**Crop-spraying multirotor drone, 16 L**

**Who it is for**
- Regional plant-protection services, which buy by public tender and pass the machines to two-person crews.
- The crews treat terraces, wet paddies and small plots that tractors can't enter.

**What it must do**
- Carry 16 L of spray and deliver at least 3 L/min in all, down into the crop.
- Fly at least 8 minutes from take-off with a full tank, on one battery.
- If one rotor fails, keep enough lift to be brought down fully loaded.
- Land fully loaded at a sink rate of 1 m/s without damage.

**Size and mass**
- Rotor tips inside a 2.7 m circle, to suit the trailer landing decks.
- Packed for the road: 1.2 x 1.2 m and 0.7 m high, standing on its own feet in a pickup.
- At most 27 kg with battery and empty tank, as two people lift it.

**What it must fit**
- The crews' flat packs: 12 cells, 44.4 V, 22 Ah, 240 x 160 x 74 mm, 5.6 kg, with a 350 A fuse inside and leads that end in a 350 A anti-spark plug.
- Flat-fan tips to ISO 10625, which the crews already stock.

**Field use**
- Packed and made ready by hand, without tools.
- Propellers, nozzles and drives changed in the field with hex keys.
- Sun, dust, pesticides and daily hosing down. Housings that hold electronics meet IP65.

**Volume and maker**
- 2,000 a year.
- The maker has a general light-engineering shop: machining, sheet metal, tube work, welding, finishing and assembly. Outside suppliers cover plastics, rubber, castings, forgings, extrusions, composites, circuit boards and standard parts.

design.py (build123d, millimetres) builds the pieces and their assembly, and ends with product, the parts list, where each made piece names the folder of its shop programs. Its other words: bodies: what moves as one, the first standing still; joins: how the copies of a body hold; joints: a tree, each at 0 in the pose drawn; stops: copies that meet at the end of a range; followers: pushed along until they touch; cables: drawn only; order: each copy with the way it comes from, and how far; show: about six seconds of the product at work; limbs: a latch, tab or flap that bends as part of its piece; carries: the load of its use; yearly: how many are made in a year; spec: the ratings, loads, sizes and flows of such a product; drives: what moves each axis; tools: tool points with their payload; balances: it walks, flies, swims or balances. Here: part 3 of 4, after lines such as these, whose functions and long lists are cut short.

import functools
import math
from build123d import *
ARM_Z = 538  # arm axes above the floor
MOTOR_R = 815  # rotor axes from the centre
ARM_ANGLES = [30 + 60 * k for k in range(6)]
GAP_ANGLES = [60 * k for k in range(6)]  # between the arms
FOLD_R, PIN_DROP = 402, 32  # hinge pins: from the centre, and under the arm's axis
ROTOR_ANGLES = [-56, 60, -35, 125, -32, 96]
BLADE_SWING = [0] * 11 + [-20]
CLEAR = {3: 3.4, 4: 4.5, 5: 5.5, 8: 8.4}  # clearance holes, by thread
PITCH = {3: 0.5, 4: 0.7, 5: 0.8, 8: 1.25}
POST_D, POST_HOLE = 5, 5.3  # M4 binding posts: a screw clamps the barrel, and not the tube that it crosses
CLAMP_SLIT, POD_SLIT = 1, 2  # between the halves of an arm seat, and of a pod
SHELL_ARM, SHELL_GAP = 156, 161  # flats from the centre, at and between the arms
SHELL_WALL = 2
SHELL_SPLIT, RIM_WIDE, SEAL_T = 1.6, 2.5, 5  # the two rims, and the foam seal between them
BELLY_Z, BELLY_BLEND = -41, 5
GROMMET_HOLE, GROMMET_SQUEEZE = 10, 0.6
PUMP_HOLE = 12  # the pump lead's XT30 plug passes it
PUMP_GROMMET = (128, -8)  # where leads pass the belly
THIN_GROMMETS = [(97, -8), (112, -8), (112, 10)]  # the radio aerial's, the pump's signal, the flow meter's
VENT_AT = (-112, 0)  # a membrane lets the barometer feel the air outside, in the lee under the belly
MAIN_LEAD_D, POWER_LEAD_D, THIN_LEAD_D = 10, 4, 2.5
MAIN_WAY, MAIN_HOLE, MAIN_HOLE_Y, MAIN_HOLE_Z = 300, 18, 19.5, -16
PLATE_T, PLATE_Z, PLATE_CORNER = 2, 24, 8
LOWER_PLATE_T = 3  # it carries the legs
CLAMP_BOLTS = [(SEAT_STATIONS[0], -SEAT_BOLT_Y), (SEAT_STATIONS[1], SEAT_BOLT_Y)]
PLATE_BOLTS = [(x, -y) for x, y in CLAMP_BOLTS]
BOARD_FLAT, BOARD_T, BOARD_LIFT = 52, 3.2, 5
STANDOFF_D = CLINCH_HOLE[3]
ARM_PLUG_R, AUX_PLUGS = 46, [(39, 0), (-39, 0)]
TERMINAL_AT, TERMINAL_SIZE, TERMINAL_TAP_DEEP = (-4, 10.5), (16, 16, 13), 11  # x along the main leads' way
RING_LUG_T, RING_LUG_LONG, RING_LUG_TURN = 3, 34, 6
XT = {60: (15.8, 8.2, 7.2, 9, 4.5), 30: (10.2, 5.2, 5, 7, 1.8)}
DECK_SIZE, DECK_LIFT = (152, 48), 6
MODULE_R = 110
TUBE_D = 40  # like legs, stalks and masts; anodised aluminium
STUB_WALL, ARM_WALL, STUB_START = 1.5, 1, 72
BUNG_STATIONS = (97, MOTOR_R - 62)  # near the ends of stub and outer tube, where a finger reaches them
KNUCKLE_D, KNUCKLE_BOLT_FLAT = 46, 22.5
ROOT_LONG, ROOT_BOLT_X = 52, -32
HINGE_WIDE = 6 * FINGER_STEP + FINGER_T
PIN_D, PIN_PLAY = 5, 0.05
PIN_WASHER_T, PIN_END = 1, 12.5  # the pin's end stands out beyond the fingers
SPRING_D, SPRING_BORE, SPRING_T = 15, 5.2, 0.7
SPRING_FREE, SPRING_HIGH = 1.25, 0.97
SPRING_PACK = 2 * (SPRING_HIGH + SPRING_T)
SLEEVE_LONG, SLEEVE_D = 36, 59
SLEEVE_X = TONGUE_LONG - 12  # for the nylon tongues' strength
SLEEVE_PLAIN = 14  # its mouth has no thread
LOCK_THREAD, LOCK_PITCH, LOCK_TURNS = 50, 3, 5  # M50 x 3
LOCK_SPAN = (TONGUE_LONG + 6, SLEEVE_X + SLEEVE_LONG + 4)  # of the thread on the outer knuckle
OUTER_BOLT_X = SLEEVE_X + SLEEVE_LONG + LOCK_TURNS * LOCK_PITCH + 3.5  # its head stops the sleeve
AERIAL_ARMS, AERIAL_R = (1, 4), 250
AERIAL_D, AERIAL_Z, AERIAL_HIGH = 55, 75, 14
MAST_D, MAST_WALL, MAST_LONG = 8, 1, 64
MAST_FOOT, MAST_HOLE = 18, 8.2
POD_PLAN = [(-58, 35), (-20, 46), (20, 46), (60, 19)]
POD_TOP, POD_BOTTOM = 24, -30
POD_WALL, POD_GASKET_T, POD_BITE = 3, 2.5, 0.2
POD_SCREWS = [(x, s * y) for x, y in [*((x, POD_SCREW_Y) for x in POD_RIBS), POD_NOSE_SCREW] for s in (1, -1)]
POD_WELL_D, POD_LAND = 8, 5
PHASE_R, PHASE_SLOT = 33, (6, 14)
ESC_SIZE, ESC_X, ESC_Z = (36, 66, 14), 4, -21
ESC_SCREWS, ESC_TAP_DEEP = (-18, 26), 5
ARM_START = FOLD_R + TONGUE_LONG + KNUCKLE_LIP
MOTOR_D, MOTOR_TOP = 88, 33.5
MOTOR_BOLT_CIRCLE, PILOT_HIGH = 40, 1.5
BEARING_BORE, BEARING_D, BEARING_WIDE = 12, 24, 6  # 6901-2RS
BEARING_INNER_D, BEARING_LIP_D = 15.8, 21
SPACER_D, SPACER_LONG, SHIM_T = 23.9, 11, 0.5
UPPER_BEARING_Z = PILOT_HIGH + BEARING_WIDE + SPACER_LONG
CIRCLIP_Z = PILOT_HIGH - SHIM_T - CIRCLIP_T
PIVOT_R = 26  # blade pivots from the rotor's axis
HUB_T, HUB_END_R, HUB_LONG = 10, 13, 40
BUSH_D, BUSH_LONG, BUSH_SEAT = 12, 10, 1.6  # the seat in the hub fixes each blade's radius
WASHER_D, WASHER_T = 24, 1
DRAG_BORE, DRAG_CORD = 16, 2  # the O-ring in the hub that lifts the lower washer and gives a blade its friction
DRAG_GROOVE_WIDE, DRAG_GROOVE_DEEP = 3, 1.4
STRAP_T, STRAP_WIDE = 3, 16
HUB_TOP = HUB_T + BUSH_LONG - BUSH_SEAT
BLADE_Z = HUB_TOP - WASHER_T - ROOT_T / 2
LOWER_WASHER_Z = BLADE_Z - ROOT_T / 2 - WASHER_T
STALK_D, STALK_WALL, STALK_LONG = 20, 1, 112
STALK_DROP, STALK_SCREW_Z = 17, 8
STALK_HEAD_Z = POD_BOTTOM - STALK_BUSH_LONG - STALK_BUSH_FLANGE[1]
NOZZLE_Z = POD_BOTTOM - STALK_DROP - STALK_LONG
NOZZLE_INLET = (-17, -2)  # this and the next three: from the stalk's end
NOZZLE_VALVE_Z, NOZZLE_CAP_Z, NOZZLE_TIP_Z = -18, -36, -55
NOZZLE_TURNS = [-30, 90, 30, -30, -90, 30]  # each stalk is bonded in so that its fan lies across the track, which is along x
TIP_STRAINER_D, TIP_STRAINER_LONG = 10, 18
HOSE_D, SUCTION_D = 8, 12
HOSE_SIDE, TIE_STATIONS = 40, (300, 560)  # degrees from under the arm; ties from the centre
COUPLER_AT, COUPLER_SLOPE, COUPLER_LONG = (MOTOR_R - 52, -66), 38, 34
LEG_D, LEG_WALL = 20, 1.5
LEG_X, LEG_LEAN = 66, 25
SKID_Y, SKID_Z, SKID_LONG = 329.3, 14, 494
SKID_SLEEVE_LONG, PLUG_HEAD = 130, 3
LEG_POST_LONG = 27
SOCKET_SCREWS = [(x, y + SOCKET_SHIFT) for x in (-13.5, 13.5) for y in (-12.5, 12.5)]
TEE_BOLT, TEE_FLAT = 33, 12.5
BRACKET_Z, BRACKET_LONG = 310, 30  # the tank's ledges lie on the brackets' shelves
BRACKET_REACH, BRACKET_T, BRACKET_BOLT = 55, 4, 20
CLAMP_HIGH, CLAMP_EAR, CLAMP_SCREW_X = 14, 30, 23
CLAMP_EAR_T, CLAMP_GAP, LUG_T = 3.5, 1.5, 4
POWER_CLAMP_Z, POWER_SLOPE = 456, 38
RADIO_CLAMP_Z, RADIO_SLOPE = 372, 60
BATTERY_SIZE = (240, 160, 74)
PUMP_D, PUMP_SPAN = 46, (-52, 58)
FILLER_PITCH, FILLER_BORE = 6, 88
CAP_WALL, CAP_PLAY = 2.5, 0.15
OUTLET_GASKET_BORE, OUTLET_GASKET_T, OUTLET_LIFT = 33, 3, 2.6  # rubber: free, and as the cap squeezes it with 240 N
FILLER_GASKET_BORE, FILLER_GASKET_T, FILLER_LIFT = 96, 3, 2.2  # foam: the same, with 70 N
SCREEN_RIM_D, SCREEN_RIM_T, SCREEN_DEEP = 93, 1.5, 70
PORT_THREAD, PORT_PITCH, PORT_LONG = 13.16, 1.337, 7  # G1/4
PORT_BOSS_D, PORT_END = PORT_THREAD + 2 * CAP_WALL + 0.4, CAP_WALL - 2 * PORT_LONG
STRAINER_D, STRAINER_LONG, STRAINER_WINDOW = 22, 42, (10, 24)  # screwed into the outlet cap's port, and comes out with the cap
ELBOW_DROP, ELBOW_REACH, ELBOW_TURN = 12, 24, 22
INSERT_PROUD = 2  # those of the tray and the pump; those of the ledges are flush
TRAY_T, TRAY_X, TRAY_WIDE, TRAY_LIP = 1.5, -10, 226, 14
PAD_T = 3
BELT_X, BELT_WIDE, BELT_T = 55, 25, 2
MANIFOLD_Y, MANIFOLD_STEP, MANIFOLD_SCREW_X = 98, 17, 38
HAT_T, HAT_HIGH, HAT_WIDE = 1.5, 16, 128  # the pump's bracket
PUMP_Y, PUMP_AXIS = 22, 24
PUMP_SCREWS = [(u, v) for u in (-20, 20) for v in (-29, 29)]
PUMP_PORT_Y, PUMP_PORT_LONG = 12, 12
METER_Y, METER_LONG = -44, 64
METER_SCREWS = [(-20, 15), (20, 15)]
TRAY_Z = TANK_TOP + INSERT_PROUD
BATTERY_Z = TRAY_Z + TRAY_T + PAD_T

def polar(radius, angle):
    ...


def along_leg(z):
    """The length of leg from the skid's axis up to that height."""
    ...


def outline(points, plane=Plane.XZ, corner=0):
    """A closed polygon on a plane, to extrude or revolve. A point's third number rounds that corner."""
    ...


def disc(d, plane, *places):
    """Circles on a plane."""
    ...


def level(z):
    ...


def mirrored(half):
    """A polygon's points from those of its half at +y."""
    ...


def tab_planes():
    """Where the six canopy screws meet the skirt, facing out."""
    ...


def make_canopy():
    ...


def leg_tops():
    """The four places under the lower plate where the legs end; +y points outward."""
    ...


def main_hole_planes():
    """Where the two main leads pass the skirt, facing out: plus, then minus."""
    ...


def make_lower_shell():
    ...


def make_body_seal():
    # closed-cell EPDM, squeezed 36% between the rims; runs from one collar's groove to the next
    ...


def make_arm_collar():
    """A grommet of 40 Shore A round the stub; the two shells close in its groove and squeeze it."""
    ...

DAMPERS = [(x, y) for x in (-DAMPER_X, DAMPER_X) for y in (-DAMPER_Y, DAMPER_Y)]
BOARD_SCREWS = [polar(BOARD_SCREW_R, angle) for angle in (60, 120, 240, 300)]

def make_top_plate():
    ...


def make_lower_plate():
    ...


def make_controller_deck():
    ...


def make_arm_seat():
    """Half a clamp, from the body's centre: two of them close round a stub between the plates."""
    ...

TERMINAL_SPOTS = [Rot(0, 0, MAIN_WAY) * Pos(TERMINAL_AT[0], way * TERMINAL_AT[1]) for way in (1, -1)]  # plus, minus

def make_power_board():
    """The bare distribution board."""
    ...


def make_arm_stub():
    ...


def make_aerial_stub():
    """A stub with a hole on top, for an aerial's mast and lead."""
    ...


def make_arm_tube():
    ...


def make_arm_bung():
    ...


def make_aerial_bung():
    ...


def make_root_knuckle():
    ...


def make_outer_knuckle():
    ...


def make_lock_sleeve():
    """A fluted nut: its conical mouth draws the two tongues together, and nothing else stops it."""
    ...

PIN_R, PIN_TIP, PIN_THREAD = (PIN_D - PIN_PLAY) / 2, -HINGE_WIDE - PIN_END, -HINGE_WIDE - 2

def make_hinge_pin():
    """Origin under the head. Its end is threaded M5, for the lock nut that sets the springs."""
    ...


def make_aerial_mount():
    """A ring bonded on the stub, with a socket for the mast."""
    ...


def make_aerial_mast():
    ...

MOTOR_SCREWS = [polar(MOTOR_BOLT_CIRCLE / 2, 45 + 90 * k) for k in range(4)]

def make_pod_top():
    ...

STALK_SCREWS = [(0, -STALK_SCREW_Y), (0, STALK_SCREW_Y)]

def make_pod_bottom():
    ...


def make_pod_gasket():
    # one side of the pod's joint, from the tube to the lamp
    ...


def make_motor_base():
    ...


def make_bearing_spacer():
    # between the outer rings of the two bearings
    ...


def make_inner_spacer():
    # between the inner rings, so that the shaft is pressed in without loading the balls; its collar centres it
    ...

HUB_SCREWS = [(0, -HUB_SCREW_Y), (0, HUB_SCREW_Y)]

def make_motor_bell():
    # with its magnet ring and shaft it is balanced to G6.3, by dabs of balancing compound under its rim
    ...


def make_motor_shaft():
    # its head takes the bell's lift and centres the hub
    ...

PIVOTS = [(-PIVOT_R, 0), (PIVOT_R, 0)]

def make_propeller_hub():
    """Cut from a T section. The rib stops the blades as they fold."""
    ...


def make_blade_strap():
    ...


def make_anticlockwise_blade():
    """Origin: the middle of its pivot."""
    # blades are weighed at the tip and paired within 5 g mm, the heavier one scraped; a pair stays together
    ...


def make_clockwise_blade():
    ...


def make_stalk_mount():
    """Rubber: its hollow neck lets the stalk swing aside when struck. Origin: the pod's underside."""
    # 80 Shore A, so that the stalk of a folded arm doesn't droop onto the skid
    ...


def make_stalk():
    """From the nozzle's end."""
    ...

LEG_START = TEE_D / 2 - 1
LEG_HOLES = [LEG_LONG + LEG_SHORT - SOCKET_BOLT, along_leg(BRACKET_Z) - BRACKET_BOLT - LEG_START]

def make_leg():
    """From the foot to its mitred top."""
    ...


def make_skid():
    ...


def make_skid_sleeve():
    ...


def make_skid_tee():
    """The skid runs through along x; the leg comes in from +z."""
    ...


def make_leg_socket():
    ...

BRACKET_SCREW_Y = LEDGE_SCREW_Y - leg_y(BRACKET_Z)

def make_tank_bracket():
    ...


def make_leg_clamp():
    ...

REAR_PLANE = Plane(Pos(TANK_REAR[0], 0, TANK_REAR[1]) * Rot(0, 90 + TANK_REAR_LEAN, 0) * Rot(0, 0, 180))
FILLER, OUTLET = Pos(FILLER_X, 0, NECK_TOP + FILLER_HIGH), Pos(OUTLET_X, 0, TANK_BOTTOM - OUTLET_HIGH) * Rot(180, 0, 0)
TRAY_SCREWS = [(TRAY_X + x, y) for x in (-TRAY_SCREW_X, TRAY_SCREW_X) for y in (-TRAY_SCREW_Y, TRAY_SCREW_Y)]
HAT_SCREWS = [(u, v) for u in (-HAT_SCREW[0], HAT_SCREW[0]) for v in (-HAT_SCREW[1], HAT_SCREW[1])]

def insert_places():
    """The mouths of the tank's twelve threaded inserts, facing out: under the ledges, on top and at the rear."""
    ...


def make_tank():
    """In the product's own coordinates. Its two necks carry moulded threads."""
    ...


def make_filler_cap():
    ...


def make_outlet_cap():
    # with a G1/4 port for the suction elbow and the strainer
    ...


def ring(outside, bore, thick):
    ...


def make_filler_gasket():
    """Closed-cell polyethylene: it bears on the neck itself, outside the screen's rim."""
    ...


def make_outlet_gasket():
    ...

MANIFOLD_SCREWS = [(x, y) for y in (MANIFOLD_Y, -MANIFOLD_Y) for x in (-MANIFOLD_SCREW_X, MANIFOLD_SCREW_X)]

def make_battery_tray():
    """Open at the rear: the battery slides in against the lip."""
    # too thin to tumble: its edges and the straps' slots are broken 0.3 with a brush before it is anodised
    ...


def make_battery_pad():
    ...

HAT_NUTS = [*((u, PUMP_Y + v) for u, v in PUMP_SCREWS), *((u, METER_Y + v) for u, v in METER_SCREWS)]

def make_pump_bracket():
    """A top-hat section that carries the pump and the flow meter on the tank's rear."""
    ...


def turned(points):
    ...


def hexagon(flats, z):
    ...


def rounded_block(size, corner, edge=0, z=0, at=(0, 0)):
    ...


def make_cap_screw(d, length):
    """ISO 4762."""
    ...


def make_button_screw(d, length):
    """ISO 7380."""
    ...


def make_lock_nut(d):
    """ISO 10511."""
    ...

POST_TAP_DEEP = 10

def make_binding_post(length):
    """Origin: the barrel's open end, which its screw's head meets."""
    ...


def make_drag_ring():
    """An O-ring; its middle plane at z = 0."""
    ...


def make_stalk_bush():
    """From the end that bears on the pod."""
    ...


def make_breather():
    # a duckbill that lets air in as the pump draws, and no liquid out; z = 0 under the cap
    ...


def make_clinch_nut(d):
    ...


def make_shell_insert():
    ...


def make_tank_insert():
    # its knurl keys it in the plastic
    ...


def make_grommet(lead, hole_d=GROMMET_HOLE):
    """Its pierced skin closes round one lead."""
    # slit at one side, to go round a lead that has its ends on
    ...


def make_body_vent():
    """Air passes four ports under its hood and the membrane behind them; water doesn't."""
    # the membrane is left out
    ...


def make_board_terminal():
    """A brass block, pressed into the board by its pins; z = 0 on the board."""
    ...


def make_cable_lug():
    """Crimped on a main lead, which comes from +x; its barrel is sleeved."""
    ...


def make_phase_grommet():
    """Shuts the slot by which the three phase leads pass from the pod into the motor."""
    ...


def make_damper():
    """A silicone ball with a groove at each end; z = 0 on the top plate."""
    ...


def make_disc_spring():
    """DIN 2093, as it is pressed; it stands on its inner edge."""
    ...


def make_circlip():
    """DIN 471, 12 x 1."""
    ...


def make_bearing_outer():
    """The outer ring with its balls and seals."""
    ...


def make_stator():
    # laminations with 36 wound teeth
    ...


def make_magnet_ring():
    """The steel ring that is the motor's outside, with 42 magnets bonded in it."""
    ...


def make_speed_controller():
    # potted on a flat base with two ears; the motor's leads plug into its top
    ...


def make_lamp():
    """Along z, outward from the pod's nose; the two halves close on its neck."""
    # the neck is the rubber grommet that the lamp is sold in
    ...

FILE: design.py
def make_nozzle_body():
    """Origin: the stalk's end. Liquid comes down the side inlet, passes the drip valve and leaves below."""
    x, top = NOZZLE_INLET
    spigot, across = STALK_D / 2 - STALK_WALL - 0.05, Plane.YZ.shift_origin((0, 0, NOZZLE_VALVE_Z))
    with BuildPart() as body:
        revolve(outline([
            (0, 16), (spigot - 0.5, 16), (spigot, 15.5), (spigot, 0), (12, 0), (12, -4), (9, -5), (9, NOZZLE_CAP_Z - 11),
            (0, NOZZLE_CAP_Z - 11),
        ]), Axis.Z)
        extrude(disc(9, across), x)
        extrude(disc(11, level(top), (x, 0)), NOZZLE_VALVE_Z - top - 7)
        extrude(disc(17, across), 12)
        extrude(disc(26, across.offset(11)), 12)  # the drip valve's nut, with grips
        extrude(disc(3, across.offset(11), *(polar(13, 45 * k) for k in range(8))), 12)
        extrude(disc(14, across.offset(23)), 5)
        extrude(disc(HOSE_D + 0.2, level(top), (x, 0)), -10, mode=Mode.SUBTRACT)
        extrude(disc(5, level(top), (x, 0)), NOZZLE_VALVE_Z - top - 3, mode=Mode.SUBTRACT)
        extrude(disc(4.5, across.offset(x)), -x, mode=Mode.SUBTRACT)
        extrude(disc(5, level(NOZZLE_VALVE_Z + 3)), NOZZLE_TIP_Z, mode=Mode.SUBTRACT)
        extrude(disc(TIP_STRAINER_D + 2, level(NOZZLE_CAP_Z - 11)), TIP_STRAINER_LONG + 2, mode=Mode.SUBTRACT)
        extrude(disc(3, Plane.XZ, (0, STALK_SCREW_Z)), spigot + 1, mode=Mode.SUBTRACT)  # tapped M3
    return body.part


def make_nozzle_cap():
    """Quarter-turn cap. Its two wings stand square to the fan, so they pass along the skid as the arm folds."""
    with BuildPart() as cap:
        with BuildSketch(level(NOZZLE_CAP_Z)):
            SlotOverall(38, 4)
        extrude(amount=-15)
        revolve(outline([
            (0, NOZZLE_CAP_Z), (13.5, NOZZLE_CAP_Z), (13.5, NOZZLE_CAP_Z - 11), (11, NOZZLE_TIP_Z), (0, NOZZLE_TIP_Z)
        ]), Axis.Z)
        revolve(outline([
            (0, NOZZLE_CAP_Z), (9, NOZZLE_CAP_Z), (9, NOZZLE_CAP_Z - 14), (5.5, NOZZLE_CAP_Z - 14), (5.5, NOZZLE_TIP_Z),
            (0, NOZZLE_TIP_Z),
        ]), Axis.Z, mode=Mode.SUBTRACT)
    return cap.part


def make_nozzle_strainer():
    """A cage in the body's mouth; the cap clamps its flange behind the tip."""
    # the gauze in its windows is left out
    r, low = TIP_STRAINER_D / 2, NOZZLE_CAP_Z - 12
    top = low + 1 + TIP_STRAINER_LONG
    with BuildPart() as strainer:
        revolve(outline([(r - 1.5, low), (7.5, low), (7.5, low + 1), (r, low + 1), (r, top), (r - 1.5, top)]), Axis.Z)
        with BuildSketch(Plane.XZ):
            with Locations((0, (low + top) / 2)):
                Rectangle(r, TIP_STRAINER_LONG - 4)
        extrude(amount=r, both=True, mode=Mode.SUBTRACT)
    return strainer.part


def make_nozzle_tip():
    """ISO 10625 flat fan, size 015."""
    top, end = NOZZLE_CAP_Z - 12, NOZZLE_TIP_Z - 5
    with BuildPart() as tip:
        revolve(outline([
            (2, top), (7.5, top), (7.5, top - 2), (5.5, top - 2), (5.5, end + 3), (3, end), (0.4, end), (0.4, end + 3),
            (2, end + 4),
        ]), Axis.Z)
        extrude(outline([(-1, end), (1, end), (0, end + 2.5)]), 6, both=True, mode=Mode.SUBTRACT)
    return tip.part


def make_hose_coupler():
    half = COUPLER_LONG / 2
    return turned([
        (HOSE_D / 2 + 0.1, -half), (6.5, -half), (6.5, -4), (5.5, -3), (5.5, 3), (6.5, 4), (6.5, half),
        (HOSE_D / 2 + 0.1, half),
    ])


HOSE_OFF = (TUBE_D + HOSE_D) / 2 + 0.5  # a hose's axis from the arm's


def make_hose_tie():
    """A cable tie round an arm and the hose that lies at +x."""
    with BuildPart() as tie:
        for grow, mode in ((1.2, Mode.ADD), (0, Mode.SUBTRACT)):
            big, small = TUBE_D / 2 + grow, HOSE_D / 2 + 0.2 + grow
            angle = math.degrees(math.acos((big - small) / HOSE_OFF))
            with BuildSketch():
                Circle(big)
                with Locations((HOSE_OFF, 0)):
                    Circle(small)
                add(outline(
                    mirrored([polar(big, angle), (HOSE_OFF + polar(small, angle)[0], polar(small, angle)[1])]), Plane.XY
                ))
                if grow:
                    with Locations((0, -big - 1)):
                        Rectangle(6, 5)
            extrude(amount=2.4, both=True, mode=mode)
    return tie.part


def make_tube_plug():
    bore = LEG_D / 2 - LEG_WALL
    ribs = [p for z in (-2, -5, -8) for p in ((bore - 1.2, z), (bore + 0.25, z), (bore + 0.25, z - 1), (bore - 1.2, z - 1.5))]
    return turned([
        (0, PLUG_HEAD), (LEG_D / 2 - 1, PLUG_HEAD), (LEG_D / 2, PLUG_HEAD - 1), (LEG_D / 2, 0), (bore - 1.2, 0), *ribs,
        (bore - 1.2, -11), (bore - 2.4, -11), (bore - 2.4, 0), (0, 0),
    ])


def make_satellite_aerial():
    socket = MAST_FOOT + MAST_LONG - AERIAL_Z
    with BuildPart() as puck:
        revolve(outline([
            (MAST_D / 2 + 0.05, 0), (7, 0), (9, 3), (AERIAL_D / 2 - 3, 4), (AERIAL_D / 2, 7), (AERIAL_D / 2, AERIAL_HIGH),
            (0, AERIAL_HIGH), (0, socket), (MAST_D / 2 + 0.05, socket),
        ]), Axis.Z)
        fillet(puck.faces().sort_by(Axis.Z)[-1].edges(), 4)
    return puck.part


def make_radio_aerial():
    """Along x from its swivel lug."""
    with BuildPart() as aerial:
        with BuildSketch():
            with Locations((6, 0)):
                SlotCenterToCenter(12, 12)
            Circle(CLEAR[4] / 2, mode=Mode.SUBTRACT)
        extrude(amount=LUG_T)
        extrude(disc(14, Plane.YZ.offset(8), (0, 7)), 54, taper=1)
        fillet(aerial.faces().sort_by(Axis.X)[-1].edges(), 4)
    return aerial.part


POWER_SOCKET_X, POWER_SIZE = 27, (36, 40, 19)  # its middle from the lug; length, width, thickness
POWER_PLUG_LONG, POLE_Y = 36, 9
POWER_MOUTH = POWER_SOCKET_X + POWER_SIZE[0] / 2


def power_key(x, grow=0):
    """The keyed section in which plug and socket meet."""
    return outline(mirrored([
        (-16 - grow, 4 + grow), (-13 - grow, 7 + grow), (16 + grow, 7 + grow)
    ]), Plane.YZ.offset(x).shift_origin((x, 0, POWER_SIZE[2] / 2)))


def make_power_socket():
    with BuildPart() as socket:
        add(rounded_block(POWER_SIZE, 3, 1.5, at=(POWER_SOCKET_X, 0)))
        with BuildSketch():
            with Locations((6, 0)):
                SlotCenterToCenter(12, 12)
            Circle(CLEAR[4] / 2, mode=Mode.SUBTRACT)
        extrude(amount=LUG_T)
        extrude(power_key(POWER_MOUTH), -17, mode=Mode.SUBTRACT)
    return socket.part


def make_power_plug():
    with BuildPart() as plug:
        size = (POWER_PLUG_LONG, POWER_SIZE[1] - 3, POWER_SIZE[2])
        add(rounded_block(size, 3, 1.5, at=(POWER_MOUTH + POWER_PLUG_LONG / 2, 0)))
        extrude(power_key(POWER_MOUTH, 0.02), -16)
        with BuildSketch(level(POWER_SIZE[2])):  # grip
            with Locations(*((POWER_MOUTH + x, 0) for x in (10, 15, 20, 25))):
                Rectangle(2, POWER_SIZE[1] - 12)
        extrude(amount=-1, mode=Mode.SUBTRACT)
    return plug.part


def xt_section(size, z, inset=0):
    """Long along y, with two corners cut off as its key."""
    long, wide = XT[size][0] / 2 - inset, XT[size][1] / 2 - inset
    return outline([
        (-wide, -long), (wide, -long), (wide, long - 0.5 * wide), (0.4 * wide, long), (-0.4 * wide, long),
        (-wide, long - 0.5 * wide),
    ], level(z))


def make_xt_socket(size):
    with BuildPart() as socket:
        extrude(xt_section(size, 0), XT[size][3] + 2)
        extrude(xt_section(size, 3, 0.8), XT[size][3], mode=Mode.SUBTRACT)
        extrude(disc(XT[size][4] - 0.3, Plane.XY, (0, XT[size][2] / 2), (0, -XT[size][2] / 2)), -BOARD_T - 1)
    return socket.part


def make_xt_plug(size):
    with BuildPart() as plug:
        extrude(xt_section(size, XT[size][3] + 2), XT[size][3] - 2)
        extrude(xt_section(size, 3.5, 0.78), XT[size][3] - 1.5)
    return plug.part


CONTROLLER_SIZE, POWER_MODULE_SIZE, HUB_SIZE, RADIO_SIZE = (72, 46, 18), (34, 52, 15), (40, 56, 13), (42, 62, 15)


def make_module(size, ports):
    # a cased board with a row of sockets in each long side
    along_x = size[0] > size[1]
    with BuildPart() as case:
        add(rounded_block(size, 4, 1.2))
        step = (max(size) - 12) / ports
        with BuildSketch(level(size[2] / 2 - 2.5)):
            with GridLocations(*((step, size[1], ports, 2) if along_x else (size[0], step, 2, ports))):
                Rectangle(*((step - 2, 3) if along_x else (3, step - 2)))
        extrude(amount=5, mode=Mode.SUBTRACT)
    return case.part


def make_radio_unit():
    # with a 30 mm fan on its lid
    with BuildPart() as radio:
        add(make_module(RADIO_SIZE, 3))
        add(rounded_block((30, 30, 7), 3, z=RADIO_SIZE[2]))
        with BuildSketch(level(RADIO_SIZE[2] + 7)):
            Circle(14)
            Circle(6.5, mode=Mode.SUBTRACT)
            with PolarLocations(10, 7):
                Rectangle(11, 2, rotation=30, mode=Mode.SUBTRACT)
        extrude(amount=-6, mode=Mode.SUBTRACT)
    return radio.part


def make_battery():
    with BuildPart() as battery:
        with BuildSketch(Plane.YZ):
            with Locations((0, BATTERY_SIZE[2] / 2)):
                RectangleRounded(*BATTERY_SIZE[1:], 6)
        extrude(amount=BATTERY_SIZE[0] / 2, both=True)
        fillet(battery.faces().filter_by(Axis.X).edges(), 3)
    return battery.part


def make_battery_strap():
    """Round the battery and under the tray; z = 0 at the tray's underside."""
    wide, high = BATTERY_SIZE[1], TRAY_T + PAD_T + BATTERY_SIZE[2]
    with BuildPart() as strap:
        for grow, mode in ((BELT_T, Mode.ADD), (0, Mode.SUBTRACT)):
            with BuildSketch(Plane.YZ) as loop:
                with Locations((0, high / 2)):
                    Rectangle(wide + 2 * grow, high + 2 * grow)
                fillet(loop.vertices().group_by(Axis.Y)[-1], 6 + grow)
            extrude(amount=BELT_WIDE / 2, both=True, mode=mode)
    return strap.part


def make_filler_screen():
    # a basket that hangs by its rim in the filler neck
    # the gauze in its slots is left out
    r = FILLER_BORE / 2 - 0.15
    with BuildPart() as screen:
        revolve(outline([
            (r - 1, SCREEN_RIM_T), (SCREEN_RIM_D / 2, SCREEN_RIM_T), (SCREEN_RIM_D / 2, 0), (r, 0), (r, -5),
            (r - 8, -SCREEN_DEEP), (0, -SCREEN_DEEP), (0, 1 - SCREEN_DEEP), (r - 9, 1 - SCREEN_DEEP), (r - 1, -5),
        ]), Axis.Z)
        with BuildSketch(level(-SCREEN_DEEP)):
            with PolarLocations(20, 12):
                SlotOverall(22, 2)
        extrude(amount=1, mode=Mode.SUBTRACT)
    return screen.part


def make_suction_strainer():
    """A thimble with a G1/4 spigot; z = 0 on the outlet cap's ceiling."""
    # the gauze in its windows is left out
    r, spigot, tip, floor = STRAINER_D / 2, PORT_THREAD / 2, PORT_END + PORT_LONG - 1, 1.5 - STRAINER_LONG
    with BuildPart() as strainer:
        revolve(outline([
            (spigot - 2, tip), (spigot, tip), (spigot, PORT_END), (r, PORT_END), (r, -STRAINER_LONG), (0, -STRAINER_LONG),
            (0, floor), (r - 1.5, floor), (r - 1.5, PORT_END - 2), (spigot - 2, PORT_END - 2),
        ]), Axis.Z)
        for plane in (Plane.XZ, Plane.YZ):
            with BuildSketch(plane):
                with Locations((0, STRAINER_WINDOW[1] / 2 + 3 - STRAINER_LONG)):
                    Rectangle(*STRAINER_WINDOW)
            extrude(amount=r, both=True, mode=Mode.SUBTRACT)
    return strainer.part


def make_suction_elbow():
    """G1/4 thread to -z, hose from +x."""
    across = Plane.YZ.shift_origin((0, 0, ELBOW_DROP))
    with BuildPart() as elbow:
        extrude(hexagon(17, 0), 3)
        revolve(outline([
            (0, -PORT_LONG), (PORT_THREAD / 2, -PORT_LONG), (PORT_THREAD / 2, 0), (7.5, 0), (7.5, ELBOW_DROP + 5),
            (5, ELBOW_DROP + 7.5), (0, ELBOW_DROP + 7.5),
        ]), Axis.Z)
        extrude(disc(13, across), 9)
        extrude(disc(17, across.offset(9)), ELBOW_REACH - 9)
        extrude(disc(9, level(-PORT_LONG)), PORT_LONG + ELBOW_DROP + 5, mode=Mode.SUBTRACT)
        extrude(disc(8.5, across), ELBOW_REACH, mode=Mode.SUBTRACT)
        extrude(disc(SUCTION_D + 0.2, across.offset(12)), ELBOW_REACH, mode=Mode.SUBTRACT)
    return elbow.part


# along its axis, radius
PUMP_ROTOR = [(-36, 0), (-36, 3), (-32, 3), (-32, 7), (-24, 7), (-24, 3), (0, 3), (0, 13), (40, 13), (40, 3), (50, 3), (50, 0)]


def make_pump():
    """Axis along x over its foot: valve head below, motor above."""
    low, top = PUMP_SPAN
    across = Plane.YZ.shift_origin((0, 0, PUMP_AXIS))
    with BuildPart() as pump:
        with BuildSketch(across.offset(low)):
            RectangleRounded(PUMP_D, PUMP_D, 9)
        extrude(amount=38)
        extrude(disc(PUMP_D - 2, across.offset(low + 38)), top - low - 38)
        fillet(pump.faces().sort_by(Axis.X)[-1].edges(), 4)
        with BuildSketch():
            RectangleRounded(52, 68, 5)
            with Locations(*PUMP_SCREWS):
                Circle(CLEAR[4] / 2, mode=Mode.SUBTRACT)
        extrude(amount=4)
        for y, d in ((PUMP_PORT_Y, SUCTION_D), (-PUMP_PORT_Y, HOSE_D)):
            extrude(disc(d + 6, across.offset(low), (y, 0)), -PUMP_PORT_LONG)
            extrude(disc(d + 0.2, across.offset(low + 4), (y, 0)), -PUMP_PORT_LONG - 4, mode=Mode.SUBTRACT)
        extrude(disc(36, across.offset(low + 4)), 8, mode=Mode.SUBTRACT)  # valve chamber
        room = [
            (-36.05, 0), (-36.05, 3.02), (-33, 3.02), (-33, 11), (-22, 11), (-22, 3.02), (-1, 3.02), (-1, 13.5), (41, 13.5),
            (41, 3.02), (50.05, 3.02), (50.05, 1), (top, 1), (top, 0),
        ]
        revolve(outline(room, level(PUMP_AXIS)), Axis((0, 0, PUMP_AXIS), (1, 0, 0)), mode=Mode.SUBTRACT)
    return pump.part


def make_pump_rotor():
    # shaft, magnet and the eccentric that works the diaphragm
    with BuildPart() as rotor:
        revolve(outline(PUMP_ROTOR, level(PUMP_AXIS)), Axis((0, 0, PUMP_AXIS), (1, 0, 0)))
        extrude(disc(17, Plane.YZ.offset(-32), (1.8, PUMP_AXIS)), 8)
    return rotor.part


def make_flow_meter():
    across = Plane.YZ.shift_origin((0, 0, PUMP_AXIS))
    with BuildPart() as meter:
        with BuildSketch():
            with Locations((0, 5)):
                RectangleRounded(52, 30, 4)
            with Locations(*METER_SCREWS):
                Circle(CLEAR[4] / 2, mode=Mode.SUBTRACT)
        extrude(amount=4)
        add(rounded_block((28, 22, PUMP_AXIS + 12), 9, 2))
        extrude(disc(15, across), METER_LONG / 2, both=True)
        extrude(disc(HOSE_D, across), METER_LONG / 2, both=True, mode=Mode.SUBTRACT)
    return meter.part


FORK_LONG, FORK_Y = 26, 7


def make_hose_fork():
    """A plug-in Y: its stem goes to -x into the flow meter."""
    with BuildPart() as fork:
        extrude(disc(HOSE_D + 0.04, Plane.YZ), -14)
        with BuildSketch(Plane.YZ):
            SlotCenterToCenter(2 * FORK_Y, 14)
        extrude(amount=FORK_LONG)
        extrude(disc(5.5, Plane.YZ.offset(-14)), 18, mode=Mode.SUBTRACT)
        with BuildSketch(Plane.YZ.offset(3)):
            SlotCenterToCenter(2 * FORK_Y, 6)
        extrude(amount=6, mode=Mode.SUBTRACT)
        extrude(disc(HOSE_D + 0.2, Plane.YZ.offset(9), (FORK_Y, 0), (-FORK_Y, 0)), FORK_LONG, mode=Mode.SUBTRACT)
    return fork.part


MANIFOLD_INLET, MANIFOLD_TOP = (32, 15), 30


def make_manifold():
    """One inlet from +x, three outlets upward."""
    x, z = MANIFOLD_INLET
    outlets = [(k * MANIFOLD_STEP, 0) for k in (-1, 0, 1)]
    with BuildPart() as manifold:
        with BuildSketch():
            SlotCenterToCenter(2 * MANIFOLD_SCREW_X, 10)
            with GridLocations(2 * MANIFOLD_SCREW_X, 0, 2, 1):
                Circle(CLEAR[3] / 2, mode=Mode.SUBTRACT)
        extrude(amount=3)
        add(rounded_block((2 * MANIFOLD_STEP + 18, 17, z + 8), 3))
        extrude(disc(14, Plane.YZ, (0, z)), x)
        extrude(disc(14, level(z), *outlets), MANIFOLD_TOP - z)
        extrude(disc(HOSE_D + 0.2, Plane.YZ.offset(x), (0, z)), -x - MANIFOLD_STEP - 5, mode=Mode.SUBTRACT)
        extrude(disc(HOSE_D + 0.1, level(z), *outlets), MANIFOLD_TOP - z, mode=Mode.SUBTRACT)
    return manifold.part


# ---------------------------------------------------------------- where everything stands

# z down; z to +x, +y, -y; x up
FLIP, TO_X, TO_Y, FROM_Y, STAND = Rot(180, 0, 0), Rot(0, 90, 0), Rot(-90, 0, 0), Rot(90, 0, 0), Rot(0, -90, 0)
BODY = Pos(0, 0, ARM_Z)
ARMS = [BODY * Rot(0, 0, angle) for angle in ARM_ANGLES]
FOLDS = [arm * Pos(FOLD_R, 0, 0) for arm in ARMS]
PODS = [arm * Pos(MOTOR_R, 0, 0) for arm in ARMS]
MOTORS = [pod * Pos(0, 0, POD_TOP) for pod in PODS]
ROTORS = [motor * Rot(0, 0, rest - angle) for motor, rest, angle in zip(MOTORS, ROTOR_ANGLES, ARM_ANGLES)]
HUBS = [rotor * Pos(0, 0, MOTOR_TOP) for rotor in ROTORS]
BLADES = [
    HUBS[i // 2] * Rot(0, 0, 180 * i) * Pos(PIVOT_R, 0, BLADE_Z) * Rot(0, 0, swing)
    for i, swing in enumerate(BLADE_SWING)
]
NOZZLES = [pod * Pos(0, 0, NOZZLE_Z) * Rot(0, 0, turn) for pod, turn in zip(PODS, NOZZLE_TURNS)]
MASTS = [ARMS[k] * Pos(AERIAL_R, 0, 0) for k in AERIAL_ARMS]
HOSE_SIDES = [1, 1, -1, 1, 1, -1]  # the side of each arm along which its hose runs
UNDERSIDE = BODY * Pos(0, 0, -PLATE_Z - LOWER_PLATE_T)  # of the lower plate
BOARD = BODY * Pos(0, 0, BOARD_LIFT - PLATE_Z)
ARM_PLUGS = [BOARD * Rot(0, 0, angle) * Pos(ARM_PLUG_R, 0, BOARD_T) for angle in ARM_ANGLES]
SMALL_PLUGS = [BOARD * Pos(x, y, BOARD_T) for x, y in AUX_PLUGS]
TERMINALS = [BOARD * spot * Pos(0, 0, BOARD_T) for spot in TERMINAL_SPOTS]
RING_LUGS = [block * Pos(0, 0, TERMINAL_SIZE[2]) * Rot(0, 0, -way * RING_LUG_TURN) for block, way in zip(TERMINALS, (1, -1))]
MAIN_GROMMETS = [BODY * plane.location for plane in main_hole_planes()]
DECK = BODY * Pos(0, 0, PLATE_Z + PLATE_T + DECK_LIFT)
CONTROLLER = DECK * Pos(0, 0, PLATE_T)
CAN_HUB, POWER_MODULE, RADIO = [ARMS[k] * Pos(MODULE_R, 0, PLATE_Z + PLATE_T) for k in (0, 2, 5)]
TABS = [BODY * plane.location for plane in tab_planes()]
SOCKETS = [BODY * top for top in leg_tops()]
SKIDS = [Rot(0, 0, turn) * Pos(0, SKID_Y, SKID_Z) * Rot(LEG_LEAN, 0, 0) for turn in (0, 180)]
SKID_ENDS = [skid * Rot(0, 0, turn) * Pos(SKID_LONG / 2, 0, 0) for skid in SKIDS for turn in (0, 180)]
TEES = [skid * Pos(x, 0, 0) for skid in SKIDS for x in (-LEG_X, LEG_X)]  # z runs up the leg
BRACKETS = [tee * Pos(0, 0, along_leg(BRACKET_Z)) * Rot(-LEG_LEAN, 0, 0) for tee in TEES]
CLAMPED_LEG = 2
CLAMPS = [
    TEES[CLAMPED_LEG] * Pos(0, 0, along_leg(z)) * Rot(0, turn, 0) for z, turn in ((POWER_CLAMP_Z, 180), (RADIO_CLAMP_Z, 0))
]
EAR_FACE = CLAMP_GAP / 2 + CLAMP_EAR_T
POWER_LUG, RADIO_LUG = [
    clamp * Pos(CLAMP_SCREW_X, EAR_FACE, 0) * TO_Y * Rot(0, 0, slope)
    for clamp, slope in zip(CLAMPS, (-POWER_SLOPE, RADIO_SLOPE))
]

FILLER_CAP = FILLER * Pos(0, 0, FILLER_LIFT)
OUTLET_CAP = OUTLET * Pos(0, 0, OUTLET_LIFT) * Rot(0, 0, ELBOW_TURN)
ELBOW = OUTLET_CAP * Pos(0, 0, CAP_WALL)
TRAY = Pos(TRAY_X, 0, TRAY_Z)
BATTERY = Pos(TRAY_X, 0, BATTERY_Z)
MANIFOLDS = [TRAY * Pos(0, y, TRAY_T) for y in (MANIFOLD_Y, -MANIFOLD_Y)]
HAT = REAR_PLANE.location * Pos(0, 0, INSERT_PROUD)
PUMP, METER = HAT * Pos(0, PUMP_Y, HAT_HIGH), HAT * Pos(0, METER_Y, HAT_HIGH)
FORK = METER * Pos(METER_LONG / 2, 0, PUMP_AXIS)
COUPLERS = [arm * Pos(COUPLER_AT[0], 0, COUPLER_AT[1]) * Rot(0, 90 + COUPLER_SLOPE, 0) for arm in ARMS]

# Binding posts: z points from the tube's axis to the screw's head
KNUCKLE_BOLTS = [fold * Pos(x, 0, 0) * TO_Y * Rot(0, 0, 90) for fold in FOLDS for x in (ROOT_BOLT_X, OUTER_BOLT_X)]
LEG_BOLTS = [tee * Pos(0, 0, LEG_START + hole) * Rot(0, way, 0) for tee, way in zip(TEES, (-90, 90) * 2) for hole in LEG_HOLES]
TEE_BOLTS = [tee * Pos(0, 0, z) * TO_Y for tee in TEES for z in (TEE_BOLT, 0)]
# A hinge pin's flat head lies on the side of its arm's hose, and its springs and nut on the other
PINS = [fold * Rot(0, 0, 90 - 90 * side) * Pos(0, HINGE_WIDE / 2, -PIN_DROP) * TO_Y for fold, side in zip(FOLDS, HOSE_SIDES)]
PIN_ENDS = [pin * Pos(0, 0, -HINGE_WIDE) * FLIP for pin in PINS]
SPRINGS = [
    end * Pos(0, 0, PIN_WASHER_T + z) * turn
    for end in PIN_ENDS
    for z, turn in ((0, Location()), (SPRING_T, Location()), (SPRING_PACK - SPRING_T, FLIP), (SPRING_PACK, FLIP))
]
PLAIN_ARMS = [k for k in range(6) if k not in AERIAL_ARMS]
HOSE_TIES = [
    arm * Pos(x, 0, 0) * TO_X * Rot(0, 0, side * HOSE_SIDE) for arm, side in zip(ARMS, HOSE_SIDES) for x in TIE_STATIONS
]
POD_SIDES = [pod * turn for pod in PODS for turn in (Location(), FLIP)]
OUTER_RINGS = [motor * Pos(0, 0, z) for motor in MOTORS for z in (UPPER_BEARING_Z, PILOT_HIGH)]
INNER_RINGS = [rotor * Pos(0, 0, z) for rotor in ROTORS for z in (UPPER_BEARING_Z, PILOT_HIGH)]
BLADE_WASHERS = [hub * Pos(x, y, z) for hub in HUBS for x, y in PIVOTS[::-1] for z in (LOWER_WASHER_Z, HUB_TOP - WASHER_T)]
DRAG_Z = (HUB_T - DRAG_GROOVE_DEEP + LOWER_WASHER_Z) / 2  # midway between the groove's floor and the lower washer
SIGNAL_SIDES = [1, 1, -1, 1, 1, -1]  # the side of each arm's axis along which its signal lead runs
STUB_BUNGS, ARM_BUNGS = [
    [arm * Pos(x, 0, 0) * Rot(0, way, 0) * Rot(0, 0, 90 - 90 * side) for arm, side in zip(ARMS, SIGNAL_SIDES)]
    for x, way in zip(BUNG_STATIONS, (-90, 90))
]


def copies(shape, places, within=Location()):
    return [place * within * shape for place in places]


def spots(places, points, z=0, turn=Location()):
    return [place * Pos(x, y, z) * turn for place in places for x, y in points]


SEAT_BOLTS = [*spots(ARMS, CLAMP_BOLTS, PLATE_Z), *spots(ARMS, PLATE_BOLTS, PLATE_Z + PLATE_T)]
SEAT_NUTS = spots(ARMS, CLAMP_BOLTS + PLATE_BOLTS, -PLATE_Z - LOWER_PLATE_T, FLIP)
TANK_SCREWS = [
    *spots(BRACKETS, [(0, BRACKET_SCREW_Y)], -BRACKET_T, FLIP),
    *spots([Location()], TRAY_SCREWS, TRAY_Z + TRAY_T),
    *spots([HAT], HAT_SCREWS, HAT_T),
]

if __name__ == "__main__":
    m4x8 = make_cap_screw(4, 8)
    assembly = Compound(children=[
        # centre body
        BODY * make_canopy(),  # Canopy-1
        BODY * make_lower_shell(),  # Lower shell-1
        *copies(make_body_seal(), [BODY * Rot(0, 0, angle) for angle in GAP_ANGLES], Pos(0, 0, -SEAL_T / 2)),  # Body seal
        *copies(make_button_screw(3, 6), TABS, Pos(0, 0, 0.5)),  # Canopy screw
        *copies(ring(7, 3.2, 0.5), TABS),  # Canopy washer
        *copies(make_shell_insert(), TABS, Pos(0, 0, -SHELL_WALL - 0.05)),  # Shell insert
        *copies(make_grommet(MAIN_LEAD_D, MAIN_HOLE), MAIN_GROMMETS),  # Main grommet
        *copies(make_grommet(POWER_LEAD_D, PUMP_HOLE), spots([BODY], [PUMP_GROMMET], BELLY_Z, FLIP)),  # Pump grommet
        *copies(make_grommet(THIN_LEAD_D), spots([BODY], THIN_GROMMETS, BELLY_Z, FLIP)),  # Signal grommet
        BODY * Pos(*VENT_AT, BELLY_Z) * FLIP * make_body_vent(),  # Body vent-1
        BODY * Pos(0, 0, PLATE_Z) * make_top_plate(),  # Top plate-1
        UNDERSIDE * make_lower_plate(),  # Lower plate-1
        *copies(make_arm_seat(), [arm * turn for arm in ARMS for turn in (FLIP, Location())]),  # Arm seat
        *copies(make_cap_screw(5, 60), SEAT_BOLTS),  # Seat bolt
        *copies(make_clinch_nut(5), SEAT_NUTS),  # Seat nut
        # supply and avionics
        BOARD * make_power_board(),  # Power board-1
        *copies(ring(STANDOFF_D, 3, LOWER_PLATE_T + BOARD_LIFT), spots([UNDERSIDE], BOARD_SCREWS)),  # Board standoff
        *copies(make_cap_screw(3, 8), spots([BOARD], BOARD_SCREWS, BOARD_T)),  # Board screw
        *copies(make_board_terminal(), TERMINALS),  # Board terminal
        *copies(make_cable_lug(), RING_LUGS),  # Cable lug
        *copies(ring(16, CLEAR[8], 1.6), RING_LUGS, Pos(0, 0, RING_LUG_T)),  # Terminal washer
        *copies(make_cap_screw(8, 14), RING_LUGS, Pos(0, 0, RING_LUG_T + 1.6)),  # Terminal screw
        *copies(make_xt_socket(60), ARM_PLUGS),  # Arm socket
        *copies(make_xt_plug(60), ARM_PLUGS),  # Arm plug
        *copies(make_xt_socket(30), SMALL_PLUGS),  # Small socket
        *copies(make_xt_plug(30), SMALL_PLUGS),  # Small plug
        DECK * make_controller_deck(),  # Controller deck-1
        *copies(make_damper(), spots([DECK], DAMPERS, -DECK_LIFT)),  # Deck damper
        CONTROLLER * make_module(CONTROLLER_SIZE, 6),  # Flight controller-1
        POWER_MODULE * make_module(POWER_MODULE_SIZE, 2),  # Power module-1
        CAN_HUB * make_module(HUB_SIZE, 4),  # CAN hub-1
        RADIO * make_radio_unit(),  # Radio unit-1
        *copies(make_aerial_mount(), MASTS),  # Aerial mount
        *copies(make_aerial_mast(), MASTS, Pos(0, 0, MAST_FOOT) * STAND),  # Aerial mast
        *copies(make_satellite_aerial(), MASTS, Pos(0, 0, AERIAL_Z)),  # Satellite aerial
        # arms and folds
        *copies(make_arm_stub(), [ARMS[k] for k in PLAIN_ARMS], Pos(STUB_START, 0, 0)),  # Arm stub
        *copies(make_aerial_stub(), [ARMS[k] for k in AERIAL_ARMS], Pos(STUB_START, 0, 0)),  # Aerial stub
        *copies(make_arm_collar(), ARMS, Pos(SHELL_ARM, 0, 0) * TO_X),  # Arm collar
        *copies(make_root_knuckle(), FOLDS),  # Root knuckle
        *copies(make_outer_knuckle(), FOLDS),  # Outer knuckle
        *copies(make_lock_sleeve(), FOLDS, Pos(SLEEVE_X, 0, 0) * TO_X),  # Lock sleeve
        *copies(make_hinge_pin(), PINS),  # Hinge pin
        *copies(ring(10, 5.3, PIN_WASHER_T), PIN_ENDS),  # Hinge washer
        *copies(make_disc_spring(), SPRINGS),  # Hinge spring
        *copies(make_lock_nut(5), PIN_ENDS, Pos(0, 0, PIN_WASHER_T + SPRING_PACK)),  # Hinge nut
        *copies(m4x8, KNUCKLE_BOLTS, Pos(0, 0, KNUCKLE_BOLT_FLAT)),  # Knuckle bolt
        *copies(make_binding_post(2 * KNUCKLE_BOLT_FLAT), KNUCKLE_BOLTS, Pos(0, 0, KNUCKLE_BOLT_FLAT)),  # Knuckle post
        *copies(make_arm_tube(), ARMS, Pos(ARM_START, 0, 0)),  # Arm tube
        *copies(make_arm_bung(), [*ARM_BUNGS, *(STUB_BUNGS[k] for k in PLAIN_ARMS)]),  # Arm bung
        *copies(make_aerial_bung(), [STUB_BUNGS[k] for k in AERIAL_ARMS]),  # Aerial bung
        *copies(make_hose_tie(), HOSE_TIES),  # Hose tie
        # pods
        *copies(make_pod_top(), PODS),  # Pod top
        *copies(make_pod_bottom(), PODS),  # Pod bottom
        *copies(make_pod_gasket(), POD_SIDES, Pos(0, 0, -POD_GASKET_T / 2)),  # Pod gasket
        *copies(make_cap_screw(4, 14), spots(PODS, POD_SCREWS, -POD_SLIT / 2 - POD_LAND, FLIP)),  # Pod screw
        *copies(make_speed_controller(), PODS, Pos(ESC_X, 0, ESC_Z)),  # Speed controller
        *copies(make_cap_screw(3, 6), spots(PODS, [(x, 0) for x in ESC_SCREWS], ESC_Z + 2)),  # Controller screw
        *copies(make_lamp(), PODS, Pos(POD_PLAN[-1][0], 0, 0) * TO_X),  # Lamp
        # motors
        *copies(make_motor_base(), MOTORS),  # Motor base
        *copies(make_cap_screw(4, 10), spots(MOTORS, MOTOR_SCREWS, -POD_WALL, FLIP)),  # Motor screw
        *copies(make_phase_grommet(), MOTORS, Pos(PHASE_R, 0, 0)),  # Phase grommet
        *copies(make_stator(), MOTORS),  # Stator
        *copies(make_bearing_outer(), OUTER_RINGS),  # Bearing outer ring
        *copies(ring(BEARING_INNER_D, BEARING_BORE, BEARING_WIDE), INNER_RINGS),  # Bearing inner ring
        *copies(make_bearing_spacer(), MOTORS, Pos(0, 0, PILOT_HIGH + BEARING_WIDE)),  # Bearing spacer
        *copies(make_inner_spacer(), ROTORS, Pos(0, 0, PILOT_HIGH + BEARING_WIDE)),  # Inner spacer
        *copies(make_magnet_ring(), ROTORS),  # Magnet ring
        *copies(make_motor_bell(), ROTORS),  # Motor bell
        *copies(make_motor_shaft(), ROTORS),  # Motor shaft
        *copies(ring(18, BEARING_BORE, SHIM_T), ROTORS, Pos(0, 0, PILOT_HIGH - SHIM_T)),  # Shaft shim
        *copies(make_circlip(), ROTORS, Pos(0, 0, CIRCLIP_Z)),  # Shaft circlip
        # propellers
        *copies(make_propeller_hub(), HUBS),  # Propeller hub
        *copies(make_button_screw(4, 25), spots(HUBS, HUB_SCREWS, HUB_TOP)),  # Hub screw
        *copies(make_anticlockwise_blade(), [blade for k, blade in enumerate(BLADES) if k // 2 % 2 == 0]),  # Anticlockwise blade
        *copies(make_clockwise_blade(), [blade for k, blade in enumerate(BLADES) if k // 2 % 2]),  # Clockwise blade
        *copies(ring(BUSH_D, 5.3, BUSH_LONG), spots(HUBS, PIVOTS, HUB_T - BUSH_SEAT)),  # Blade bush
        *copies(ring(WASHER_D, BUSH_D + 0.4, WASHER_T), BLADE_WASHERS),  # Blade washer
        *copies(make_drag_ring(), spots(HUBS, PIVOTS[::-1], DRAG_Z)),  # Drag ring
        *copies(make_blade_strap(), HUBS, Pos(0, 0, HUB_TOP)),  # Blade strap
        *copies(ring(10, 5.3, 1), spots(HUBS, PIVOTS, HUB_TOP + STRAP_T)),  # Strap washer
        *copies(make_button_screw(5, 22), spots(HUBS, PIVOTS, HUB_TOP + STRAP_T + 1)),  # Blade bolt
        # nozzles
        *copies(make_stalk_mount(), PODS, Pos(0, 0, POD_BOTTOM)),  # Stalk mount
        *copies(make_stalk_bush(), spots(PODS, STALK_SCREWS, POD_BOTTOM, FLIP)),  # Stalk bush
        *copies(make_button_screw(4, 12), spots(PODS, STALK_SCREWS, STALK_HEAD_Z, FLIP)),  # Stalk screw
        *copies(make_stalk(), NOZZLES, STAND),  # Stalk
        *copies(make_nozzle_body(), NOZZLES),  # Nozzle body
        *copies(make_nozzle_cap(), NOZZLES),  # Nozzle cap
        *copies(make_nozzle_strainer(), NOZZLES),  # Nozzle strainer
        *copies(make_nozzle_tip(), NOZZLES),  # Nozzle tip
        *copies(make_button_screw(3, 8), NOZZLES, Pos(0, -STALK_D / 2, STALK_SCREW_Z) * FROM_Y),  # Nozzle screw
        *copies(make_hose_coupler(), COUPLERS),  # Hose coupler
        # landing gear
        *copies(make_leg_socket(), SOCKETS),  # Leg socket
        *copies(make_button_screw(4, 10), spots(SOCKETS, SOCKET_SCREWS, SHELL_WALL + LOWER_PLATE_T)),  # Socket screw
        *copies(make_leg(), TEES, Pos(0, 0, LEG_START) * STAND * Rot(90, 0, 0)),  # Leg
        *copies(make_tank_bracket(), BRACKETS),  # Tank bracket
        *copies(m4x8, LEG_BOLTS, Pos(0, 0, LEG_POST_LONG / 2)),  # Leg bolt
        *copies(make_binding_post(LEG_POST_LONG), LEG_BOLTS, Pos(0, 0, LEG_POST_LONG / 2)),  # Leg post
        *copies(make_skid_tee(), TEES),  # Skid tee
        *copies(m4x8, TEE_BOLTS, Pos(0, 0, TEE_FLAT)),  # Tee bolt
        *copies(make_binding_post(2 * TEE_FLAT), TEE_BOLTS, Pos(0, 0, TEE_FLAT)),  # Tee post
        *copies(make_skid(), SKIDS, Pos(-SKID_LONG / 2, 0, 0) * Rot(90, 0, 0)),  # Skid
        *copies(make_skid_sleeve(), SKID_ENDS, Pos(-SKID_SLEEVE_LONG, 0, 0)),  # Skid sleeve
        *copies(make_tube_plug(), SKID_ENDS, TO_X),  # Skid plug
        *copies(make_leg_clamp(), CLAMPS),  # Leg clamp
        *copies(make_cap_screw(4, 20), [POWER_LUG, RADIO_LUG], Pos(0, 0, LUG_T)),  # Clamp screw
        *copies(ring(9, 4.3, 0.8), [POWER_LUG, RADIO_LUG], FLIP * Pos(0, 0, 2 * EAR_FACE)),  # Clamp washer
        *copies(make_lock_nut(4), [POWER_LUG, RADIO_LUG], FLIP * Pos(0, 0, 2 * EAR_FACE + 0.8)),  # Clamp nut
        POWER_LUG * make_power_socket(),  # Power socket-1
        POWER_LUG * make_power_plug(),  # Power plug-1
        RADIO_LUG * make_radio_aerial(),  # Radio aerial-1
        # tank, pump and battery
        Location() * make_tank(),  # Tank-1
        *copies(make_tank_insert(), insert_places()),  # Tank insert
        *copies(make_button_screw(5, 12), TANK_SCREWS),  # Tank screw
        FILLER * make_filler_screen(),  # Filler screen-1
        FILLER_CAP * Pos(0, 0, -FILLER_GASKET_T) * make_filler_gasket(),  # Filler gasket-1
        FILLER_CAP * make_filler_cap(),  # Filler cap-1
        FILLER_CAP * make_breather(),  # Breather-1
        OUTLET_CAP * Pos(0, 0, -OUTLET_GASKET_T) * make_outlet_gasket(),  # Outlet gasket-1
        OUTLET_CAP * make_outlet_cap(),  # Outlet cap-1
        OUTLET_CAP * make_suction_strainer(),  # Suction strainer-1
        ELBOW * make_suction_elbow(),  # Suction elbow-1
        HAT * make_pump_bracket(),  # Pump bracket-1
        *copies(make_clinch_nut(4), spots([HAT], HAT_NUTS, HAT_HIGH - HAT_T, FLIP)),  # Bracket nut
        *copies(m4x8, spots([HAT], HAT_NUTS, HAT_HIGH + 4)),  # Pump screw
        PUMP * make_pump(),  # Pump-1
        PUMP * make_pump_rotor(),  # Pump rotor-1
        METER * make_flow_meter(),  # Flow meter-1
        FORK * make_hose_fork(),  # Hose fork-1
        TRAY * make_battery_tray(),  # Battery tray-1
        *copies(make_clinch_nut(3), spots([TRAY], MANIFOLD_SCREWS, 0, FLIP)),  # Tray nut
        *copies(make_manifold(), MANIFOLDS),  # Manifold
        *copies(make_cap_screw(3, 6), spots([TRAY], MANIFOLD_SCREWS, TRAY_T + 3)),  # Manifold screw
        TRAY * Pos(0, 0, TRAY_T) * make_battery_pad(),  # Battery pad-1
        BATTERY * make_battery(),  # Battery-1
        *copies(make_battery_strap(), spots([TRAY], [(-BELT_X, 0), (BELT_X, 0)])),  # Battery strap
    ])


# ---------------------------------------------------------------- product

ANODISED, BLACK_PAINT, NYLON, RED = "black anodised", "black paint", "black plastic", "#e0262c plastic"


def made(material, finish, **more):
    return {"material": material, "finish": finish, **more}


def unit(name, material, finish, grams, **more):
    return {"bought": name, "material": material, "finish": finish, "grams": grams, **more}


def standard(name, finish="stainless steel"):
    return {"bought": name, "finish": finish}


def thread(male, d, pitch, start, end):
    return {"male": male, "d": d, "pitch": pitch, "from": list(start), "to": list(end)}


def grommet(lead, hole=GROMMET_HOLE, grams=0.7, finish="black rubber"):
    return unit(f"slit sealing grommet for a {lead} mm lead, {hole} mm hole, 2 mm panel", "rubber EPDM", finish, grams)


def binding_post(length):
    return unit(
        f"binding post (sleeve nut) M4, barrel {POST_D} x {length:g}, head with hexagon socket",
        "stainless steel 304",
        "stainless steel",
        round(0.155 * length, 1),
        threads=[thread(False, 4, PITCH[4], (0, 0, 0), (0, 0, -POST_TAP_DEEP))],
    )


MOTOR_SET = "outrunner motor set 8118, 100 KV, 12S, 36 slots, 42 poles: wound stator and magnet ring"
PUMP_UNIT = "diaphragm pump 5 L/min, 3 bar, with brushless motor 48 V 60 W and controller"
NOZZLE_UNIT = (
    "spray nozzle: body with diaphragm drip valve and 8 mm push-in inlet, 100 mesh strainer, quarter-turn cap, "
    "flat-fan tip 110-015; spigot tapped M3"
)
PIECES = {
    "Canopy": made("ASA", RED),
    "Lower shell": made("ASA", RED),
    "Body seal": made("foam", "black foam"),
    "Arm collar": made("rubber EPDM", "black rubber"),
    "Top plate": made("aluminium 6061-T6", ANODISED),
    "Lower plate": made("aluminium 6061-T6", ANODISED),
    "Controller deck": made("aluminium 6061-T6", ANODISED),
    "Arm seat": made("aluminium A380", "aluminium"),
    "Power board": made("FR4", "black"),
    "Arm stub": made("aluminium 6061-T6", ANODISED),
    "Aerial stub": made("aluminium 6061-T6", ANODISED),
    "Arm tube": made("aluminium 6061-T6", ANODISED),
    "Arm bung": made("rubber EPDM", "black rubber"),
    "Aerial bung": made("rubber EPDM", "black rubber"),
    "Aerial mount": made("PA6-GF30", NYLON),
    "Aerial mast": made("aluminium 6061-T6", ANODISED),
    "Root knuckle": made("PA6-GF30", NYLON),
    "Outer knuckle": made(
        "PA6-GF30",
        NYLON,
        threads=[thread(True, LOCK_THREAD, LOCK_PITCH, (LOCK_SPAN[0] + 1, 0, 0), (LOCK_SPAN[1] - 1, 0, 0))],
    ),
    "Lock sleeve": made(
        "PA6-GF30", NYLON, threads=[thread(False, LOCK_THREAD, LOCK_PITCH, (0, 0, SLEEVE_PLAIN), (0, 0, SLEEVE_LONG))]
    ),
    "Hinge pin": made(
        "stainless steel 304", "stainless steel", threads=[thread(True, PIN_D, PITCH[5], (0, 0, PIN_THREAD), (0, 0, PIN_TIP))]
    ),
    "Pod top": made("aluminium A380", BLACK_PAINT),
    "Pod bottom": made("aluminium A380", BLACK_PAINT),
    "Pod gasket": made("rubber EPDM", "black rubber"),
    "Motor base": made("aluminium A380", BLACK_PAINT),
    "Motor bell": made("aluminium A380", BLACK_PAINT),
    "Motor shaft": made("stainless steel 303", "stainless steel"),
    "Bearing spacer": made("aluminium 6061-T6", "aluminium"),
    "Inner spacer": made("aluminium 6061-T6", "aluminium"),
    "Propeller hub": made("aluminium 6061-T6", ANODISED),
    "Blade strap": made("aluminium 6061-T6", ANODISED),
    "Anticlockwise blade": made("PA6-GF30", "dark grey plastic"),
    "Clockwise blade": made("PA6-GF30", "dark grey plastic"),
    "Stalk mount": made("rubber EPDM", "black rubber"),
    "Stalk": made("aluminium 6061-T6", ANODISED),
    "Leg socket": made("aluminium A380", BLACK_PAINT),
    "Leg": made("aluminium 7075-T6", ANODISED),
    "Skid": made("aluminium 6061-T6", ANODISED),
    "Skid tee": made("PA6-GF30", NYLON),
    "Skid sleeve": made("foam", "black foam"),
    "Tank bracket": made("PA6-GF30", NYLON),
    "Leg clamp": made("PA6-GF30", NYLON),
    "Tank": made("HDPE", "#f0eedc plastic"),
    "Filler cap": made("PP", "#e6e03c plastic"),
    "Outlet cap": made(
        "PP", NYLON, threads=[thread(False, PORT_THREAD, PORT_PITCH, (0, 0, CAP_WALL), (0, 0, PORT_END))]
    ),
    "Filler gasket": made("foam", "white foam"),
    "Outlet gasket": made("rubber FKM", "black rubber"),
    "Battery tray": made("aluminium 5052-H32", ANODISED),
    "Pump bracket": made("aluminium 5052-H32", ANODISED),
    "Battery pad": made("foam", "black foam"),
}
PIECES = {name: {"folder": name.lower().replace(" ", "_"), **piece} for name, piece in PIECES.items()}
# Screws that go into plain metal threads carry a locking patch, which also seals those of stalks, motors and legs;
# the nozzles' screws carry one too
PIECES |= {
    name: standard(size)
    for size, names in {
        "ISO7380 M3x6": ["Canopy screw"],
        "ISO4762 M5x60": ["Seat bolt"],
        "CLINCH M5": ["Seat nut"],
        "ISO4762 M3x8": ["Board screw"],
        "ISO4762 M8x14": ["Terminal screw"],
        "ISO7089 M8": ["Terminal washer"],
        "STANDOFF M3x8": ["Board standoff"],
        "ISO7040 M5": ["Hinge nut"],
        "ISO4762 M4x8": ["Knuckle bolt", "Leg bolt", "Tee bolt", "Pump screw"],
        "ISO4762 M4x14": ["Pod screw"],
        "ISO4762 M3x6": ["Controller screw", "Manifold screw"],
        "ISO4762 M4x10": ["Motor screw"],
        "BEARING 6901": ["Bearing outer ring", "Bearing inner ring"],
        "ISO7380 M3x8": ["Nozzle screw"],
        "ISO7380 M4x10": ["Socket screw"],
        "ISO4762 M4x20": ["Clamp screw"],
        "ISO7089 M4": ["Clamp washer"],
        "ISO10511 M4": ["Clamp nut"],
        "ISO7380 M5x12": ["Tank screw"],
        "CLINCH M4": ["Bracket nut"],
        "CLINCH M3": ["Tray nut"],
        "ISO7380 M4x25": ["Hub screw"],
        "ISO7380 M5x22": ["Blade bolt"],
        "ISO7089 M5": ["Strap washer", "Hinge washer"],
        "ISO7380 M4x12": ["Stalk screw"],
    }.items()
    for name in names
}
PIECES |= {
    "Shell insert": standard("INSERT M3x3", "brass"),
    "Canopy washer": standard("NYLON M3", NYLON),
    "Drag ring": standard(f"ORING {DRAG_BORE}x{DRAG_CORD}", "black rubber"),
    "Main grommet": grommet(MAIN_LEAD_D, MAIN_HOLE, 1.7, "red rubber"),
    "Pump grommet": grommet(POWER_LEAD_D, PUMP_HOLE, 0.9),
    "Signal grommet": grommet(THIN_LEAD_D),
    "Body vent": unit(f"push-in vent with ePTFE membrane, IP67, for a {GROMMET_HOLE} mm hole", "silicone", "black rubber", 1),
    "Board terminal": unit(
        "press-fit board terminal M8, 36 pins, 60 V 350 A", "brass", "tin", 25,
        threads=[thread(False, 8, PITCH[8], (0, 0, TERMINAL_SIZE[2]), (0, 0, TERMINAL_SIZE[2] - TERMINAL_TAP_DEEP))],
    ),
    "Cable lug": unit("tubular cable lug 25 mm2, M8", "copper", "tin", 12),
    "Knuckle post": binding_post(2 * KNUCKLE_BOLT_FLAT),
    "Leg post": binding_post(LEG_POST_LONG),
    "Tee post": binding_post(2 * TEE_FLAT),
    "Phase grommet": unit(
        "slit oval sealing grommet for three 3 mm leads, 6 x 14 slot, 6 mm panel", "rubber EPDM", "black rubber", 0.6
    ),
    "Hinge spring": unit(
        f"disc spring DIN 2093 {SPRING_D} x {SPRING_BORE} x {SPRING_T}, free height {SPRING_FREE}, 600 N at {SPRING_HIGH}",
        "stainless spring steel 301", "stainless steel", 0.9,
    ),
    "Stalk bush": unit("flanged spacer sleeve 6 x 4.3 x 3.5, flange 10 x 1", "stainless steel 304", "stainless steel", 0.9),
    "Breather": unit("duckbill check valve for a 6 mm hole", "rubber FKM", "black rubber", 0.4),
